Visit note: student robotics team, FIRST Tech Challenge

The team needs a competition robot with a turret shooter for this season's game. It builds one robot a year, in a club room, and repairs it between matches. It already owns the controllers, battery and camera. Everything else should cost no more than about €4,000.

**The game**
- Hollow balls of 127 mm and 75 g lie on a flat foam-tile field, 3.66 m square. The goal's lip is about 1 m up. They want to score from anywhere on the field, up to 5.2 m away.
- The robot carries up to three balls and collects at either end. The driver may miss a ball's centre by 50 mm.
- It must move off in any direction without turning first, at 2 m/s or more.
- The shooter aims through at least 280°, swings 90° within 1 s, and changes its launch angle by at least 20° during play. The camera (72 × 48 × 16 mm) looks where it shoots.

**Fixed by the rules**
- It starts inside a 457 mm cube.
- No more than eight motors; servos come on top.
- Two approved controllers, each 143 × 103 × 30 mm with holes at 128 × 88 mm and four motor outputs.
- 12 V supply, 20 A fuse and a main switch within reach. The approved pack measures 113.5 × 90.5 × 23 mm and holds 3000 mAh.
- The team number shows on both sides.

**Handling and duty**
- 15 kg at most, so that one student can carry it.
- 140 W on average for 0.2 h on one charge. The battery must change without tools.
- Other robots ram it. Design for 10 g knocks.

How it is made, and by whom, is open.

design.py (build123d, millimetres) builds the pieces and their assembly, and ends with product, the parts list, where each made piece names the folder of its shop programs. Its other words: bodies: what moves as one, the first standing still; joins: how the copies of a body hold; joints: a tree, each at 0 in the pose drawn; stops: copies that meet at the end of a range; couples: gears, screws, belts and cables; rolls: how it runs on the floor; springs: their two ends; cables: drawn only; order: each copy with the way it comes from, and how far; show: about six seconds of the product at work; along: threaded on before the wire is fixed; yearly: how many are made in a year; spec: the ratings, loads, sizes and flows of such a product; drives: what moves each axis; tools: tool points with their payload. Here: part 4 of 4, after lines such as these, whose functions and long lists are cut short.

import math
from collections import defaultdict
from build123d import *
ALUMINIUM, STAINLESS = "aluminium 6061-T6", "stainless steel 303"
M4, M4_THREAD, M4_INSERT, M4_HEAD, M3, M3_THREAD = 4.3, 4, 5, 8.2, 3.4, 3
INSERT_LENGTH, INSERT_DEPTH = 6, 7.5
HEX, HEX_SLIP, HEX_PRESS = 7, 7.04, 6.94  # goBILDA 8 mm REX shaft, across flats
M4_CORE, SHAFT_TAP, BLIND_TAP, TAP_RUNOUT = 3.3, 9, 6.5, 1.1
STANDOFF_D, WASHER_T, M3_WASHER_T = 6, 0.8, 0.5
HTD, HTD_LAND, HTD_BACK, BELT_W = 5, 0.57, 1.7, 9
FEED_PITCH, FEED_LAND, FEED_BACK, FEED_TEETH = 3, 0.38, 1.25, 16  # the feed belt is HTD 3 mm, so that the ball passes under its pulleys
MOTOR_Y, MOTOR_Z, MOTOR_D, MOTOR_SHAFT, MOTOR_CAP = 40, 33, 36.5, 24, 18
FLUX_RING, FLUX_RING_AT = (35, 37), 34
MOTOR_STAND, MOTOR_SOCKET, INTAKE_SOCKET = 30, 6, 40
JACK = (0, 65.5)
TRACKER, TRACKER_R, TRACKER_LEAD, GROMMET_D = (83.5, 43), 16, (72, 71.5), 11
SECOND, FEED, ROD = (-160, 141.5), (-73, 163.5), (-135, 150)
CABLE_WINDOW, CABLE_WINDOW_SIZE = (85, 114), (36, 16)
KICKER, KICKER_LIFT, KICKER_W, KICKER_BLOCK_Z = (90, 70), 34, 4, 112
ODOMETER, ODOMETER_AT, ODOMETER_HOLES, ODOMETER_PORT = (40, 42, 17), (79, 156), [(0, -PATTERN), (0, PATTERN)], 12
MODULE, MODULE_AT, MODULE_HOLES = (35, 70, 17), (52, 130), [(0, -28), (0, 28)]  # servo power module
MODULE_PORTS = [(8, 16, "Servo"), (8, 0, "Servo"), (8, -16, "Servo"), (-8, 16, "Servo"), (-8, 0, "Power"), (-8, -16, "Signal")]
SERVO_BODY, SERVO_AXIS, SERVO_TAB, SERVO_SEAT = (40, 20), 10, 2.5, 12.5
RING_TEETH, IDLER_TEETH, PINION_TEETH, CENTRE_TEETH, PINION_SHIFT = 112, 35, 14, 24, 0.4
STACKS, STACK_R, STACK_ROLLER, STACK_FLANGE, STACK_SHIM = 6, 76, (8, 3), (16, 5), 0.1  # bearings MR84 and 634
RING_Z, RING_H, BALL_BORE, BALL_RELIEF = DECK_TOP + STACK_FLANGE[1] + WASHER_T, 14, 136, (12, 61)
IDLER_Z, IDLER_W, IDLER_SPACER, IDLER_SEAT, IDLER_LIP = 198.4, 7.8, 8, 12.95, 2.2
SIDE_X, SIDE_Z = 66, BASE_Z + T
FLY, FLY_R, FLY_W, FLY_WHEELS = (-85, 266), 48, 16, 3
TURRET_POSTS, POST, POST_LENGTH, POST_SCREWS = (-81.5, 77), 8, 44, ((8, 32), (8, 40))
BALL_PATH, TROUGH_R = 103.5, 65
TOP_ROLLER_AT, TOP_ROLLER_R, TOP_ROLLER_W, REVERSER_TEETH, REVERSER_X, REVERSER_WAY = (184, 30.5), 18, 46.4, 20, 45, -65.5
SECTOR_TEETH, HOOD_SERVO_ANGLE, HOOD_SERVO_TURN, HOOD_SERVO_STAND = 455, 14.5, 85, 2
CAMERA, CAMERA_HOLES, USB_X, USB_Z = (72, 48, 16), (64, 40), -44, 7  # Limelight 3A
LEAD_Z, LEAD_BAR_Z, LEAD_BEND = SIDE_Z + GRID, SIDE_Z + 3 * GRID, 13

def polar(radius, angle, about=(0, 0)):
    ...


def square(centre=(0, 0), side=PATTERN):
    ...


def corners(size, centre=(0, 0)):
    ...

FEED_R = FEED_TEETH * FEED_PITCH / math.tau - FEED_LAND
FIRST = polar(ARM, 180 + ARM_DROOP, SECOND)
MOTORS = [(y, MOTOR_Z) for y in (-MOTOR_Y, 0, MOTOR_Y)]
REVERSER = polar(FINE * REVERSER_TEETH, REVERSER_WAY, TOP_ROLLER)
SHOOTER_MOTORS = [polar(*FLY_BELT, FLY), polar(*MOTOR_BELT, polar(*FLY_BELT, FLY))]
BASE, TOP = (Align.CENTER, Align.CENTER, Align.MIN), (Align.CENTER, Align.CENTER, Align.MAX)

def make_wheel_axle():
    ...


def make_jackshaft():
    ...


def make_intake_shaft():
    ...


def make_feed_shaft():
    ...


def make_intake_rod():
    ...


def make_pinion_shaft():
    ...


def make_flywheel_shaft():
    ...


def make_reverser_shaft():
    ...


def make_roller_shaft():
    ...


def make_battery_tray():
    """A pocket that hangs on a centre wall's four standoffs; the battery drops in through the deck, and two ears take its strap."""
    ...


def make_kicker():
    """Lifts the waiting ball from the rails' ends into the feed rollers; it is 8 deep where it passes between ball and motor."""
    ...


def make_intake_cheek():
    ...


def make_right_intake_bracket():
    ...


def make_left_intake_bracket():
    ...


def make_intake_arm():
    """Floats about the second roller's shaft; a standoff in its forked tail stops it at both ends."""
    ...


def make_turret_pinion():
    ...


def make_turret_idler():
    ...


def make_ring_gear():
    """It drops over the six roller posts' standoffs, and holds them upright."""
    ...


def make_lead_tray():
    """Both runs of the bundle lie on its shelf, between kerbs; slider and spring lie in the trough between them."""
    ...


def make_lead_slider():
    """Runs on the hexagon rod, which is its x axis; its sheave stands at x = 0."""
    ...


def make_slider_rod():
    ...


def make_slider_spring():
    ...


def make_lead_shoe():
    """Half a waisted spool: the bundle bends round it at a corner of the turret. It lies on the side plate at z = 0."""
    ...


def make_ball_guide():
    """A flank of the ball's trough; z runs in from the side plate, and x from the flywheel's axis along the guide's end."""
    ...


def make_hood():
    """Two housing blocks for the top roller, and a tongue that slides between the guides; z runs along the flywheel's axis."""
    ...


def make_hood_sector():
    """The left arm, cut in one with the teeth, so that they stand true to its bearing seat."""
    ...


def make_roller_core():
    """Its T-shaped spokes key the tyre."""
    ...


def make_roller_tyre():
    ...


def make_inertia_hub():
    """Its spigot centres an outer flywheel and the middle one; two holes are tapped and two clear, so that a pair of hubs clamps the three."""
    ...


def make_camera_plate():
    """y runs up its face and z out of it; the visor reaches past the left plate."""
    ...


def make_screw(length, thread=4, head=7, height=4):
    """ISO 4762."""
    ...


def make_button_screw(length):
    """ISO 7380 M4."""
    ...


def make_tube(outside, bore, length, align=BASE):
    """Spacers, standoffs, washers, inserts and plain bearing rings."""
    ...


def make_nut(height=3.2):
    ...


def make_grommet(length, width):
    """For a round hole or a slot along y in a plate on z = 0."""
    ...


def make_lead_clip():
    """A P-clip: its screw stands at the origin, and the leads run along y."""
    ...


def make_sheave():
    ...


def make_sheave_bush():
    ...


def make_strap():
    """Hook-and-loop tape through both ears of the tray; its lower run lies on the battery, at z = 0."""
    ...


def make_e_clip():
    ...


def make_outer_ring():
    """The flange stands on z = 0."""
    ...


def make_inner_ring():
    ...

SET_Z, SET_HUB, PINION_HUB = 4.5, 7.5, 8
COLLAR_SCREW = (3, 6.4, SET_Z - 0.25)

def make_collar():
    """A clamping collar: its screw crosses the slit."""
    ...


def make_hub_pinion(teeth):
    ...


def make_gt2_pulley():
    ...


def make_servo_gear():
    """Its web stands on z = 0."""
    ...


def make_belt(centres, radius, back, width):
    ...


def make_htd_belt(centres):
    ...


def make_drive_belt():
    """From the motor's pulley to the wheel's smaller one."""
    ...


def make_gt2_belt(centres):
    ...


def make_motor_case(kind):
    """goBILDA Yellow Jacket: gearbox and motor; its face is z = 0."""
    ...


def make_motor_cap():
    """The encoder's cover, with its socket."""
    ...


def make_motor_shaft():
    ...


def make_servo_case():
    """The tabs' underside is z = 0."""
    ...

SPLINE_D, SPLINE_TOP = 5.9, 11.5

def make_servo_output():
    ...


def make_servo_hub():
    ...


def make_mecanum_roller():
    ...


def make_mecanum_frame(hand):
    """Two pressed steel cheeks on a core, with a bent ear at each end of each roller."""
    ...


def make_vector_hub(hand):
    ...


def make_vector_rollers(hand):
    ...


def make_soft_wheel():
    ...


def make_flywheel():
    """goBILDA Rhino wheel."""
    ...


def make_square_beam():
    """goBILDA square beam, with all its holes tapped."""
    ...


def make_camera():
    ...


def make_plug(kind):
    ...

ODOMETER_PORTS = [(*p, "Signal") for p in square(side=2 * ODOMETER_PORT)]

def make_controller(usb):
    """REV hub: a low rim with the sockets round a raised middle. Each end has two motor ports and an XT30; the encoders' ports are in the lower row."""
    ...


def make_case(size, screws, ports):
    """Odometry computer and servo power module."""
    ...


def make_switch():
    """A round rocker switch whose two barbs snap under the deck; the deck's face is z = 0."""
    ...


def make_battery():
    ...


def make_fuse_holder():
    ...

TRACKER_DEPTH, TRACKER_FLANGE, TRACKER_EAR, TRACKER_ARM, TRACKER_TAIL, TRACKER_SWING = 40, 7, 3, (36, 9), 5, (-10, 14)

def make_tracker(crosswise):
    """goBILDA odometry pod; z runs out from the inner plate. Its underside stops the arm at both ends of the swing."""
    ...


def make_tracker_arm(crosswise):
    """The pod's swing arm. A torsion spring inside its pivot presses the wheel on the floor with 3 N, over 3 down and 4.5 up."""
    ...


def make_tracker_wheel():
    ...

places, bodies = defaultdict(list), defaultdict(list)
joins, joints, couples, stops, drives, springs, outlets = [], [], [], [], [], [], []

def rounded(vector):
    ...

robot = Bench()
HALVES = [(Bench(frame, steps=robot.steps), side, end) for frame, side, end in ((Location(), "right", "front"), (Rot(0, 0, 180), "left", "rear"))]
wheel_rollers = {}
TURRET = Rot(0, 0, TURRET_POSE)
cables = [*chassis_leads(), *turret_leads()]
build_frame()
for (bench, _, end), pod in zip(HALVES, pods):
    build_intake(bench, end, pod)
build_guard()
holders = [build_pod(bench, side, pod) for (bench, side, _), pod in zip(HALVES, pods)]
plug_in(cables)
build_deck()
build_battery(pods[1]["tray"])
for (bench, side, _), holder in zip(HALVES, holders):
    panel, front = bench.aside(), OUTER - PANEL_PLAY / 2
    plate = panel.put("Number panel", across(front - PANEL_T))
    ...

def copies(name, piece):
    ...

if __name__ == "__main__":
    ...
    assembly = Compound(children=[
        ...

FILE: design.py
        *copies("Battery tray", make_battery_tray()),  # Battery tray
        *copies("Kicker", make_kicker()),  # Kicker
        *copies("Intake cheek", make_intake_cheek()),  # Intake cheek
        *copies("Right intake bracket", make_right_intake_bracket()),  # Right intake bracket
        *copies("Left intake bracket", make_left_intake_bracket()),  # Left intake bracket
        *copies("Intake arm", make_intake_arm()),  # Intake arm
        *copies("Turret pinion", make_turret_pinion()),  # Turret pinion
        *copies("Turret idler", make_turret_idler()),  # Turret idler
        *copies("Ring gear", make_ring_gear()),  # Ring gear
        *copies("Lead tray", make_lead_tray()),  # Lead tray
        *copies("Lead slider", make_lead_slider()),  # Lead slider
        *copies("Lead shoe", make_lead_shoe()),  # Lead shoe
        *copies("Ball guide", make_ball_guide()),  # Ball guide
        *copies("Hood", make_hood()),  # Hood
        *copies("Hood sector", make_hood_sector()),  # Hood sector
        *copies("Roller core", make_roller_core()),  # Roller core
        *copies("Camera plate", make_camera_plate()),  # Camera plate
        *copies("Roller tyre", make_roller_tyre()),  # Roller tyre
        *copies("Inertia hub", make_inertia_hub()),  # Inertia hub
        *copies("Wheel axle", make_wheel_axle()),  # Wheel axle
        *copies("Jackshaft", make_jackshaft()),  # Jackshaft
        *copies("Intake shaft", make_intake_shaft()),  # Intake shaft
        *copies("Feed shaft", make_feed_shaft()),  # Feed shaft
        *copies("Intake rod", make_intake_rod()),  # Intake rod
        *copies("Pinion shaft", make_pinion_shaft()),  # Pinion shaft
        *copies("Flywheel shaft", make_flywheel_shaft()),  # Flywheel shaft
        *copies("Reverser shaft", make_reverser_shaft()),  # Reverser shaft
        *copies("Roller shaft", make_roller_shaft()),  # Roller shaft
        *copies("Slider rod", make_slider_rod()),  # Slider rod
        *copies("Slider spring", make_slider_spring()),  # Slider spring
        *copies("Drive motor", make_motor_case("Drive")),  # Drive motor
        *copies("Drive motor cap", make_motor_cap()),  # Drive motor cap
        *copies("Drive motor flux ring", make_tube(MOTOR_D, *FLUX_RING)),  # Drive motor flux ring
        *copies("Drive motor shaft", make_motor_shaft()),  # Drive motor shaft
        *copies("Intake motor", make_motor_case("Intake")),  # Intake motor
        *copies("Intake motor cap", make_motor_cap()),  # Intake motor cap
        *copies("Intake motor flux ring", make_tube(MOTOR_D, *FLUX_RING)),  # Intake motor flux ring
        *copies("Intake motor shaft", make_motor_shaft()),  # Intake motor shaft
        *copies("Shooter motor", make_motor_case("Shooter")),  # Shooter motor
        *copies("Shooter motor cap", make_motor_cap()),  # Shooter motor cap
        *copies("Shooter motor flux ring", make_tube(MOTOR_D, *FLUX_RING)),  # Shooter motor flux ring
        *copies("Shooter motor shaft", make_motor_shaft()),  # Shooter motor shaft
        *copies("Servo", make_servo_case()),  # Servo
        *copies("Servo output", make_servo_output()),  # Servo output
        *copies("Turret servo", make_servo_case()),  # Turret servo
        *copies("Turret servo output", make_servo_output()),  # Turret servo output
        *copies("Servo hub", make_servo_hub()),  # Servo hub
        *copies("Servo gear", make_servo_gear()),  # Servo gear
        *copies("Centre pinion", make_hub_pinion(CENTRE_TEETH)),  # Centre pinion
        *copies("Reversing pinion", make_hub_pinion(REVERSER_TEETH)),  # Reversing pinion
        *copies("GT2 pulley", make_gt2_pulley()),  # GT2 pulley
        *copies("Collar", make_collar()),  # Collar
        *copies("Right-hand mecanum wheel", make_mecanum_frame(1)),  # Right-hand mecanum wheel
        *copies("Right-hand mecanum roller", make_mecanum_roller()),  # Right-hand mecanum roller
        *copies("Right-hand vector wheel", make_vector_hub(1)),  # Right-hand vector wheel
        *copies("Right-hand vector rollers", make_vector_rollers(1)),  # Right-hand vector rollers
        *copies("Left-hand mecanum wheel", make_mecanum_frame(-1)),  # Left-hand mecanum wheel
        *copies("Left-hand mecanum roller", make_mecanum_roller()),  # Left-hand mecanum roller
        *copies("Left-hand vector wheel", make_vector_hub(-1)),  # Left-hand vector wheel
        *copies("Left-hand vector rollers", make_vector_rollers(-1)),  # Left-hand vector rollers
        *copies("Soft wheel", make_soft_wheel()),  # Soft wheel
        *copies("Flywheel", make_flywheel()),  # Flywheel
        *copies("Drive belt", make_drive_belt()),  # Drive belt
        *copies("Jackshaft belt", make_htd_belt([MOTORS[1], JACK])),  # Jackshaft belt
        *copies("Transfer belt", make_htd_belt([JACK, FEED])),  # Transfer belt
        *copies("Feed belt", make_belt([SECOND, FEED], FEED_R, FEED_BACK, BELT_W)),  # Feed belt
        *copies("Roller belt", make_htd_belt([FIRST, SECOND])),  # Roller belt
        *copies("Flywheel belt", make_gt2_belt([FLY, SHOOTER_MOTORS[0]])),  # Flywheel belt
        *copies("Motor belt", make_gt2_belt(SHOOTER_MOTORS)),  # Motor belt
        *copies("Hood belt", make_gt2_belt([(0, 0), REVERSER])),  # Hood belt
        *copies("Forward odometry pod", make_tracker(0)),  # Forward odometry pod
        *copies("Forward odometry arm", make_tracker_arm(0)),  # Forward odometry arm
        *copies("Forward odometry wheel", make_tracker_wheel()),  # Forward odometry wheel
        *copies("Sideways odometry pod", make_tracker(1)),  # Sideways odometry pod
        *copies("Sideways odometry arm", make_tracker_arm(1)),  # Sideways odometry arm
        *copies("Sideways odometry wheel", make_tracker_wheel()),  # Sideways odometry wheel
        *copies("Control hub", make_controller(usb=True)),  # Control hub
        *copies("Expansion hub", make_controller(usb=False)),  # Expansion hub
        *copies("Power plug", make_plug("Power")),  # Power plug
        *copies("Motor plug", make_plug("Motor")),  # Motor plug
        *copies("Signal plug", make_plug("Signal")),  # Signal plug
        *copies("Servo plug", make_plug("Servo")),  # Servo plug
        *copies("USB plug", make_plug("USB")),  # USB plug
        *copies("Odometry computer", make_case(ODOMETER, ODOMETER_HOLES, ODOMETER_PORTS)),  # Odometry computer
        *copies("Servo power module", make_case(MODULE, MODULE_HOLES, MODULE_PORTS)),  # Servo power module
        *copies("Battery", make_battery()),  # Battery
        *copies("Fuse holder", make_fuse_holder()),  # Fuse holder
        *copies("Battery strap", make_strap()),  # Battery strap
        *copies("Main switch", make_switch()),  # Main switch
        *copies("Lead clip", make_lead_clip()),  # Lead clip
        *copies("Sheave", make_sheave()),  # Sheave
        *copies("Sheave bush", make_sheave_bush()),  # Sheave bush
        *copies("Camera", make_camera()),  # Camera
        *copies("Square beam", make_square_beam()),  # Square beam
        *copies("Bearing outer ring", make_outer_ring()),  # Bearing outer ring
        *copies("Bearing inner ring", make_inner_ring()),  # Bearing inner ring
        *copies("Idler bearing outer ring", make_tube(13, 6.94, 5)),  # Idler bearing outer ring
        *copies("Idler bearing inner ring", make_tube(6.9, 4, 5)),  # Idler bearing inner ring
        *copies("Bearing 634", make_tube(STACK_FLANGE[0], M4_THREAD, STACK_FLANGE[1])),  # Bearing 634
        *copies("Bearing MR84", make_tube(STACK_ROLLER[0], M4_THREAD, STACK_ROLLER[1])),  # Bearing MR84
        *copies("Standoff 14", make_tube(STANDOFF_D, M4_THREAD, RING_H)),  # Standoff 14
        *copies("Standoff 16", make_tube(STANDOFF_D, M4_THREAD, 16)),  # Standoff 16
        *copies("Standoff 28", make_tube(STANDOFF_D, M4_THREAD, 28)),  # Standoff 28
        *copies("Standoff 56", make_tube(STANDOFF_D, M4_THREAD, 56)),  # Standoff 56
        *copies("Motor standoff", make_tube(STANDOFF_D, M4_THREAD, MOTOR_STAND)),  # Motor standoff
        *copies("Spacer 1", make_tube(10, 8.2, 1)),  # Spacer 1
        *copies("Spacer 2", make_tube(10, 8.2, 2)),  # Spacer 2
        *copies("Spacer 3", make_tube(10, 8.2, 3)),  # Spacer 3
        *copies("Spacer 4", make_tube(10, 8.2, 4)),  # Spacer 4
        *copies("Spacer 6", make_tube(10, 8.2, 6)),  # Spacer 6
        *copies("Spacer 8", make_tube(10, 8.2, 8)),  # Spacer 8
        *copies("Spacer 10", make_tube(10, 8.2, 10)),  # Spacer 10
        *copies("Spacer 28", make_tube(10, 8.2, 28)),  # Spacer 28
        *copies("Idler spacer", make_tube(6, 4.1, IDLER_SPACER)),  # Idler spacer
        *copies("Servo spacer", make_tube(6, 3.2, HOOD_SERVO_STAND)),  # Servo spacer
        *copies("Washer", make_tube(9, M4, WASHER_T)),  # Washer
        *copies("Washer M3", make_tube(7, 3.2, M3_WASHER_T)),  # Washer M3
        *copies("Shim", make_tube(6, 4.1, STACK_SHIM)),  # Shim
        *copies("Grommet", make_grommet(GROMMET_D, GROMMET_D)),  # Grommet
        *copies("Window grommet", make_grommet(*CABLE_WINDOW_SIZE)),  # Window grommet
        *copies("E-clip", make_e_clip()),  # E-clip
        *copies("Insert", make_tube(M4_INSERT, M4_THREAD, INSERT_LENGTH, TOP)),  # Insert
        *copies("Nut", make_nut()),  # Nut
        *copies("Set screw", make_tube(M4_THREAD, 0, 4, TOP)),  # Set screw
        *copies("Button screw M4x6", make_button_screw(6)),  # Button screw M4x6
        *copies("Button screw M4x8", make_button_screw(8)),  # Button screw M4x8
        *copies("Button screw M4x10", make_button_screw(10)),  # Button screw M4x10
        *copies("Button screw M4x12", make_button_screw(12)),  # Button screw M4x12
        *copies("Button screw M4x20", make_button_screw(20)),  # Button screw M4x20
        *copies("Button screw M4x35", make_button_screw(35)),  # Button screw M4x35
        *copies("Cap screw M4x8", make_screw(8)),  # Cap screw M4x8
        *copies("Cap screw M4x10", make_screw(10)),  # Cap screw M4x10
        *copies("Cap screw M4x12", make_screw(12)),  # Cap screw M4x12
        *copies("Cap screw M4x16", make_screw(16)),  # Cap screw M4x16
        *copies("Cap screw M4x60", make_screw(60)),  # Cap screw M4x60
        *copies("Cap screw M3x6", make_screw(6, M3_THREAD, 5.5, 3)),  # Cap screw M3x6
        *copies("Cap screw M3x8", make_screw(8, M3_THREAD, 5.5, 3)),  # Cap screw M3x8
        *copies("Cap screw M3x20", make_screw(20, M3_THREAD, 5.5, 3)),  # Cap screw M3x20
    ])


def made(folder, material, finish, threads=None):
    return {"folder": folder, "material": material, "finish": finish, **({"threads": threads} if threads else {})}


def bought(name, finish=None, material=None, grams=None, threads=None):
    return {key: value for key, value in {"bought": name, "finish": finish, "material": material, "grams": grams, "threads": threads}.items() if value}


def tapped(points, start, end, thread=M4_THREAD, pitch=0.7):
    return [{"male": False, "d": thread, "pitch": pitch, "from": [*p, start], "to": [*p, end]} for p in points]


BRIGHT, SCREW = "aluminium", "zinc steel"
GOLD, DARK, GREY, BLUE, BLACK = "#b08818 plastic", "#4a4a4c plastic", "#b4b4b4 plastic", "#0a10dc plastic", "black plastic"
MOTOR_NAME = {kind: f"goBILDA Yellow Jacket planetary gear motor 12 V 9 A with encoder, {ratio}" for kind, ratio in (("Drive", "13.7:1, 435 rpm"), ("Intake", "5.2:1, 1150 rpm"), ("Shooter", "1:1, 6000 rpm"))}
SERVO_NAME, TURRET_SERVO_NAME = "Axon MAX servo 6 V 4 A", "goBILDA 2000 five-turn speed servo 6 V 2.5 A"
TRACKER_NAME = {way: f"goBILDA odometry pod with encoder, sprung swing arm and 32 mm omni wheel, {way}" for way in ("forward", "sideways")}
BATTERY_NAME, SHEAVE_NAME = "NiMH battery 12 V 3000 mAh with its blade fuse 20 A and XT30", "nylon rope sheave 25 x 12 on a steel bush, bore 4"
MOTOR_THREAD = tapped([(0, 0)], MOTOR_SHAFT, MOTOR_SHAFT - SHAFT_TAP)
SET_THREAD = [{"male": False, "d": M4_THREAD, "pitch": 0.7, "from": [0, HEX / 2, SET_Z], "to": [0, SET_HUB, SET_Z]}]
COLLAR_THREAD = [{"male": False, "d": M3_THREAD, "pitch": 0.5, "from": [-0.5, *COLLAR_SCREW[1:]], "to": [-7.5, *COLLAR_SCREW[1:]]}]
POST_THREADS = [{"male": False, "d": M4_THREAD, "pitch": 0.7, "from": [-x, -y, z], "to": [x, y, z]} for x, y, z in [*[(POST / 2, 0, z) for z in sorted({*POST_SCREWS[0], *POST_SCREWS[1]})], (0, POST / 2, LEAD_BAR_Z - SIDE_Z)]]

product = {
    "name": "FTC robot 6299 with turret shooter",
    "yearly": 1,
    "pieces": {
        "Outer plate": made("outer_plate", ALUMINIUM, BRIGHT),
        "Inner plate": made("inner_plate", ALUMINIUM, BRIGHT),
        "Motor plate": made("motor_plate", ALUMINIUM, BRIGHT),
        "Cross channel": made("cross_channel", ALUMINIUM, "#4a4a4c anodised aluminium"),
        "End block": made("end_block", ALUMINIUM, BRIGHT),
        "Nut strip": made("nut_strip", ALUMINIUM, BRIGHT),
        "Centre wall": made("centre_wall", ALUMINIUM, BRIGHT),
        "Lead bar": made("lead_bar", ALUMINIUM, BRIGHT),
        "Kicker plate": made("kicker_plate", ALUMINIUM, BRIGHT),
        "Corner block": made("corner_block", ALUMINIUM, BRIGHT),
        "Deck beam": made("deck_beam", ALUMINIUM, BRIGHT),
        "Guard block": made("guard_block", ALUMINIUM, BRIGHT),
        "Rear guard": made("rear_guard", ALUMINIUM, "#b08818 anodised aluminium"),
        "Keeper": made("keeper", ALUMINIUM, BRIGHT),
        "Deck": made("deck", ALUMINIUM, BRIGHT),
        "Servo plate": made("servo_plate", ALUMINIUM, BRIGHT),
        "Turret base": made("turret_base", ALUMINIUM, BRIGHT),
        "Right side plate": made("right_side_plate", ALUMINIUM, BRIGHT),
        "Left side plate": made("left_side_plate", ALUMINIUM, BRIGHT),
        "Hood arm": made("hood_arm", ALUMINIUM, "#4a4a4c anodised aluminium"),
        "Drive pulley": made("drive_pulley", "PETG", GREY),
        "Light pulley": made("light_pulley", "PETG", GREY),
        "Open pulley": made("open_pulley", "PETG", GREY),
        "Feed pulley": made("feed_pulley", "PETG", GREY),
        "Wheel hub": made("wheel_hub", "PETG", DARK),
        "Wheel pulley": made("wheel_pulley", "PETG", DARK),
        "Hub holder": made("hub_holder", "PETG", GOLD),
        "Number panel": made("number_panel", "PETG", BLUE),
        "Figure six": made("figure_six", "PETG", "#f0f0ec plastic"),
        "Figure two": made("figure_two", "PETG", "#f0f0ec plastic"),
        "Right wedge": made("right_wedge", "PA12", DARK),
        "Left wedge": made("left_wedge", "PA12", DARK),
        "Belly cover": made("belly_cover", "PETG", GOLD),
        "Battery tray": made("battery_tray", "PETG", DARK),
        "Kicker": made("kicker", ALUMINIUM, BRIGHT),
        "Intake cheek": made("intake_cheek", "PETG", GREY),
        "Right intake bracket": made("right_intake_bracket", "PETG", GOLD),
        "Left intake bracket": made("left_intake_bracket", "PETG", GOLD),
        "Intake arm": made("intake_arm", "PETG", GREY),
        "Turret pinion": made("turret_pinion", "PA12", DARK),
        "Turret idler": made("turret_idler", "PETG", DARK),
        "Ring gear": made("ring_gear", "PETG", BLACK),
        "Lead tray": made("lead_tray", "PETG", DARK),
        "Lead slider": made("lead_slider", "PETG", DARK),
        "Lead shoe": made("lead_shoe", "PETG", GREY),
        "Ball guide": made("ball_guide", "PETG", DARK),
        "Hood": made("hood", "PETG", GOLD),
        "Hood sector": made("hood_sector", ALUMINIUM, "#4a4a4c anodised aluminium"),
        "Roller core": made("roller_core", "PETG", DARK),
        "Camera plate": made("camera_plate", "PETG", GOLD),
        "Roller tyre": made("roller_tyre", "silicone", "#b08818 rubber"),
        "Inertia hub": made("inertia_hub", "steel C45", "blackened steel"),
        "Wheel axle": made("wheel_axle", STAINLESS, "stainless steel"),
        "Jackshaft": made("jackshaft", STAINLESS, "stainless steel"),
        "Intake shaft": made("intake_shaft", STAINLESS, "stainless steel"),
        "Feed shaft": made("feed_shaft", STAINLESS, "stainless steel"),
        "Intake rod": made("intake_rod", STAINLESS, "stainless steel"),
        "Pinion shaft": made("pinion_shaft", STAINLESS, "stainless steel"),
        "Flywheel shaft": made("flywheel_shaft", STAINLESS, "stainless steel"),
        "Reverser shaft": made("reverser_shaft", STAINLESS, "stainless steel"),
        "Roller shaft": made("roller_shaft", "aluminium 7075-T6", "#3c5a9c anodised aluminium"),
        "Slider rod": made("slider_rod", STAINLESS, "stainless steel"),
        "Slider spring": made("slider_spring", "spring steel", "steel"),
        "Drive motor": bought(MOTOR_NAME["Drive"], "#a4bccc paint", "steel", 374, tapped(square(), 0, -8)),
        "Drive motor cap": bought(MOTOR_NAME["Drive"], "#e0b414 plastic", "ABS", 20),
        "Drive motor flux ring": bought(MOTOR_NAME["Drive"], "#d9700f paint", "steel", 24),
        "Drive motor shaft": bought(MOTOR_NAME["Drive"], "steel", "steel", 12, MOTOR_THREAD),
        "Intake motor": bought(MOTOR_NAME["Intake"], "#a4bccc paint", "steel", 344, tapped(square(), 0, -8)),
        "Intake motor cap": bought(MOTOR_NAME["Intake"], "#e0b414 plastic", "ABS", 20),
        "Intake motor flux ring": bought(MOTOR_NAME["Intake"], "#d9700f paint", "steel", 24),
        "Intake motor shaft": bought(MOTOR_NAME["Intake"], "steel", "steel", 12, MOTOR_THREAD),
        "Shooter motor": bought(MOTOR_NAME["Shooter"], "#a4bccc paint", "steel", 254, tapped(square(), 0, -8)),
        "Shooter motor cap": bought(MOTOR_NAME["Shooter"], "#e0b414 plastic", "ABS", 20),
        "Shooter motor flux ring": bought(MOTOR_NAME["Shooter"], "#d9700f paint", "steel", 24),
        "Shooter motor shaft": bought(MOTOR_NAME["Shooter"], "steel", "steel", 12),
        "Servo": bought(SERVO_NAME, "aluminium", "aluminium", 72),
        "Servo output": bought(SERVO_NAME, "steel", "steel", 2, tapped([(0, 0)], SPLINE_TOP, SPLINE_TOP - 7, M3_THREAD, 0.5)),
        "Turret servo": bought(TURRET_SERVO_NAME, "aluminium", "aluminium", 58),
        "Turret servo output": bought(TURRET_SERVO_NAME, "steel", "steel", 2, tapped([(0, 0)], SPLINE_TOP, SPLINE_TOP - 7, M3_THREAD, 0.5)),

        "Servo hub": bought("goBILDA hub for a 25-tooth spline", "aluminium", "aluminium", 6, tapped(square(), SERVO_SEAT, SERVO_SEAT - 3.5)),
        "Servo gear": bought("goBILDA hub gear, module 0.8, 60 teeth", "aluminium", "aluminium", 17),
        "Centre pinion": bought("goBILDA pinion, module 0.8, 24 teeth", "steel", "steel", 18, SET_THREAD),
        "Reversing pinion": bought("goBILDA pinion, module 0.8, 20 teeth", "steel", "steel", 14, SET_THREAD),
        "GT2 pulley": bought("GT2 pulley, 20 teeth, for two 6 mm belts", "#d0a010 anodised aluminium", "aluminium", 6, SET_THREAD),
        "Collar": bought("clamping collar for 8 mm REX shaft", "aluminium", "aluminium", 6, COLLAR_THREAD),
        "Right-hand mecanum wheel": bought("goBILDA GripForce mecanum wheel 104 mm, right-hand", "#d8b414 paint", "steel", 126),
        "Right-hand mecanum roller": bought("goBILDA GripForce mecanum wheel 104 mm, right-hand", "black rubber", "rubber", 10),
        "Right-hand vector wheel": bought("vectoring intake wheel 38 mm, right-hand", DARK, "PA6", 7),
        "Right-hand vector rollers": bought("vectoring intake wheel 38 mm, right-hand", "#b08818 rubber", "TPU", 6),
        "Left-hand mecanum wheel": bought("goBILDA GripForce mecanum wheel 104 mm, left-hand", "#d8b414 paint", "steel", 126),
        "Left-hand mecanum roller": bought("goBILDA GripForce mecanum wheel 104 mm, left-hand", "black rubber", "rubber", 10),
        "Left-hand vector wheel": bought("vectoring intake wheel 38 mm, left-hand", DARK, "PA6", 7),
        "Left-hand vector rollers": bought("vectoring intake wheel 38 mm, left-hand", "#b08818 rubber", "TPU", 6),
        "Soft wheel": bought("goBILDA Gecko wheel 32 mm", "#3a3a3a rubber", "rubber", 9),
        "Flywheel": bought("goBILDA Rhino wheel 96 mm", "#3a3a3a rubber", "PA6", 85),
        "Drive belt": bought("timing belt HTD 360-5M-9", "#3a3a3a rubber", "rubber", 13),
        "Jackshaft belt": bought("timing belt HTD 145-5M-9", "#3a3a3a rubber", "rubber", 5),
        "Transfer belt": bought("timing belt HTD 325-5M-9", "#3a3a3a rubber", "rubber", 12),
        "Feed belt": bought("timing belt HTD 228-3M-9", "#3a3a3a rubber", "rubber", 5),
        "Roller belt": bought("timing belt HTD 160-5M-9", "#3a3a3a rubber", "rubber", 6),
        "Flywheel belt": bought("timing belt GT2 426 x 6", "#3a3a3a rubber", "rubber", 3.5),
        "Motor belt": bought("timing belt GT2 124 x 6", "#3a3a3a rubber", "rubber", 1),
        "Hood belt": bought("timing belt GT2 406 x 6", "#3a3a3a rubber", "rubber", 3),
        "Forward odometry pod": bought(TRACKER_NAME["forward"], "#9ab8cc plastic", "PA6", 55, tapped(square(side=32), 0, TRACKER_FLANGE)),
        "Forward odometry arm": bought(TRACKER_NAME["forward"], "#9ab8cc plastic", "PA6", 15),
        "Forward odometry wheel": bought(TRACKER_NAME["forward"], "black rubber", "PA6", 15),
        "Sideways odometry pod": bought(TRACKER_NAME["sideways"], "#9ab8cc plastic", "PA6", 55, tapped(square(side=32), 0, TRACKER_FLANGE)),
        "Sideways odometry arm": bought(TRACKER_NAME["sideways"], "#9ab8cc plastic", "PA6", 15),
        "Sideways odometry wheel": bought(TRACKER_NAME["sideways"], "black rubber", "PA6", 15),
        "Control hub": bought("REV Control Hub 12 V: computer, radio, 4 motor drivers of 10 A, 5 V regulator for 6 servo ports", DARK, "ABS", 240),
        "Expansion hub": bought("REV Expansion Hub 12 V: 4 motor drivers of 10 A, 5 V regulator for 6 servo ports", DARK, "ABS", 210),
        "Power plug": bought("plug XT30, 2 poles, 30 A peak", "#e0b414 plastic", "PA6", 1.5),
        "Motor plug": bought("plug JST VH, 2 poles, 10 A", "#e8e4d8 plastic", "PA6", 1),
        "Signal plug": bought("plug JST PH of an encoder, I2C or RS-485 lead", "#e8e4d8 plastic", "PA6", 0.4),
        "Servo plug": bought("servo plug, 3 poles at 0.1 inch", BLACK, "PA6", 0.3),
        "USB plug": bought("plug USB-A", "steel", "steel", 2),
        "Odometry computer": bought("goBILDA Pinpoint odometry board 3.3 V", BLACK, "ABS", 22),
        "Servo power module": bought("REV Servo Hub, converter 12 V to 6 V 15 A, six channels on RS-485", DARK, "ABS", 45),
        "Battery": bought(BATTERY_NAME, BLACK, "PVC", 567),
        "Fuse holder": bought(BATTERY_NAME, BLACK, "PA6", 12),
        "Battery strap": bought("hook-and-loop strap 10 x 250", "black fabric", "fabric", 2),
        "Main switch": bought("round snap-in rocker switch 12 V 20 A, for a 20 mm hole", BLACK, "PA6", 7),
        "Lead clip": bought("nylon P-clip for 8.8 mm", BLACK, "PA6", 0.5),
        "Sheave": bought(SHEAVE_NAME, BLACK, "PA6", 4),
        "Sheave bush": bought(SHEAVE_NAME, "steel", "steel", 3),
        "Camera": bought("Limelight 3A camera 5 V 4 W", DARK, "aluminium", 95, tapped(corners(CAMERA_HOLES), 0, CAMERA[2])),
        "Square beam": bought("goBILDA tapped square beam 8 x 8 x 44", "#4a4a4c anodised aluminium", "aluminium", 5, [*tapped([(0, 0)], 0, 6), *POST_THREADS]),
        "Bearing outer ring": bought("flanged ball bearing 8 mm REX x 14 x 5", "steel", "steel", 2),
        "Bearing inner ring": bought("flanged ball bearing 8 mm REX x 14 x 5", "steel", "steel", 1.3),
        "Idler bearing outer ring": bought("BEARING 624"),
        "Idler bearing inner ring": bought("BEARING 624"),
        "Bearing 634": bought("ball bearing 634ZZ 4 x 16 x 5", "steel", "steel", 5.3),
        "Bearing MR84": bought("ball bearing MR84ZZ 4 x 8 x 3", "steel", "steel", 0.6),
        "Standoff 14": bought("round standoff M4, 6 x 14", "aluminium", "aluminium", 0.6, tapped([(0, 0)], 0, RING_H)),
        "Standoff 16": bought("round standoff M4, 6 x 16", "aluminium", "aluminium", 0.7, tapped([(0, 0)], 0, 16)),
        "Standoff 28": bought("round standoff M4, 6 x 28", "aluminium", "aluminium", 1.2, tapped([(0, 0)], 0, 28)),
        "Standoff 56": bought("round standoff M4, 6 x 56", "aluminium", "aluminium", 2.5, tapped([(0, 0)], 0, 56)),
        "Motor standoff": bought("round standoff M4, 6 x 30", "#b08818 anodised aluminium", "aluminium", 1.4, tapped([(0, 0)], 0, MOTOR_STAND)),
        "Spacer 1": bought("spacer 8 x 10 x 1", "aluminium", "aluminium", 0.07),
        "Spacer 2": bought("spacer 8 x 10 x 2", "aluminium", "aluminium", 0.14),
        "Spacer 3": bought("spacer 8 x 10 x 3", "aluminium", "aluminium", 0.21),
        "Spacer 4": bought("spacer 8 x 10 x 4", "aluminium", "aluminium", 0.28),
        "Spacer 6": bought("spacer 8 x 10 x 6", "aluminium", "aluminium", 0.42),
        "Spacer 8": bought("spacer 8 x 10 x 8", "aluminium", "aluminium", 0.56),
        "Spacer 10": bought("spacer 8 x 10 x 10", "aluminium", "aluminium", 0.7),
        "Spacer 28": bought("spacer 8 x 10 x 28", "aluminium", "aluminium", 2),
        "Idler spacer": bought("spacer 4 x 6 x 8", "aluminium", "aluminium", 0.4),
        "Servo spacer": bought("spacer 3 x 6 x 2", "aluminium", "aluminium", 0.15),
        "Washer": bought("ISO7089 M4"),
        "Washer M3": bought("ISO7089 M3"),
        "Shim": bought("shim 4 x 6 x 0.1", "steel", "steel", 0.015),
        "Grommet": bought("cable grommet 9 x 11 for 3 mm sheet", "black rubber", "rubber", 0.3),
        "Window grommet": bought("oval cable grommet 16 x 36 for 3 mm sheet", "black rubber", "rubber", 0.9),
        "E-clip": bought("DIN6799 6"),
        "Insert": bought("INSERT M4x6"),
        "Nut": bought("ISO4032 M4"),
        "Set screw": bought("ISO4026 M4x4"),
        "Button screw M4x6": bought("ISO7380 M4x6", SCREW),
        "Button screw M4x8": bought("ISO7380 M4x8", SCREW),
        "Button screw M4x10": bought("ISO7380 M4x10", SCREW),
        "Button screw M4x12": bought("ISO7380 M4x12", SCREW),
        "Button screw M4x20": bought("ISO7380 M4x20", SCREW),
        "Button screw M4x35": bought("ISO7380 M4x35", SCREW),
        "Cap screw M4x8": bought("ISO4762 M4x8", SCREW),
        "Cap screw M4x10": bought("ISO4762 M4x10", SCREW),
        "Cap screw M4x12": bought("ISO4762 M4x12", SCREW),
        "Cap screw M4x16": bought("ISO4762 M4x16", SCREW),
        "Cap screw M4x60": bought("ISO4762 M4x60", SCREW),
        "Cap screw M3x6": bought("ISO4762 M3x6", SCREW),
        "Cap screw M3x8": bought("ISO4762 M3x8", SCREW),
        "Cap screw M3x20": bought("ISO4762 M3x20", SCREW),
    },
    "bodies": {"frame": [], **{name: names for name, names in bodies.items() if name != "frame"}},
    # Every screw in metal is set with medium threadlocker
    "joins": joins,
    "joints": joints,
    "stops": stops,
    "couples": couples,
    "springs": springs,
    "drives": drives,
    "rolls": {"along": [0, -1, 0], "wheels": [[name, *rollers] for name, rollers in wheel_rollers.items()] + [["right odometry wheel", "Forward odometry wheel-1"]]},
    "tools": [{"on": "Hood-1", "at": rounded((TURRET * Pos(0, *polar(BALL_PATH, TOP_ROLLER_AT[1], FLY))).position), "payload_kg": 0.075}],
    # 12 V, 20 A, XT30: battery with its fuse, main switch (which cuts every drive), Expansion Hub, Control Hub, servo hub; RS-485 joins the three hubs.
    # 12 V, 10 A a driver, JST VH; beside each motor lead runs the encoder's (3.3 V), to a JST PH port of the same hub:
    #   Control Hub: right front and right rear wheel, front intake, lower shooter motor.
    #   Expansion Hub: left front and left rear wheel, rear intake, upper shooter motor.
    # 6 V, 15 A from the servo hub, one channel and plug each: both turret servos (2.5 A each at stall), kicker and hood (4 A each).
    # 5 V, 1 A from the Control Hub's USB-A port: camera.
    # 3.3 V, 0.5 A from the Expansion Hub's I2C port: odometry computer, and from it the two pods' encoders.
    "cables": cables,
    "order": robot.steps,
    "show": [
        {"move": {"roll": 300, "front second roller": 720, "front arm": 16}, "seconds": 1.5},
        {"move": {"front arm": 0, "front second roller": 1080, "rear second roller": 360, "turret": -90, "lead slider": 65}, "seconds": 1.2},
        {"move": {"turret": 0, "lead slider": 0, "hood": 10, "flywheel": 360}, "seconds": 0.8},
        {"move": {"turret": 80, "lead slider": 61, "hood": 20, "flywheel": 720}, "seconds": 0.8},
        {"move": {"kicker": KICKER_LIFT, "flywheel": 1800, "front second roller": 1440, "rear second roller": 720}, "seconds": 0.8},
        {"move": {"kicker": 0, "hood": 0, "turret": 0, "lead slider": 0, "flywheel": 2520}, "seconds": 1},
    ],
    "spec": {"size": [392, 434, 377], "grams": 12000, "volts": 12, "watts": 140, "run_hours": 0.2},
}
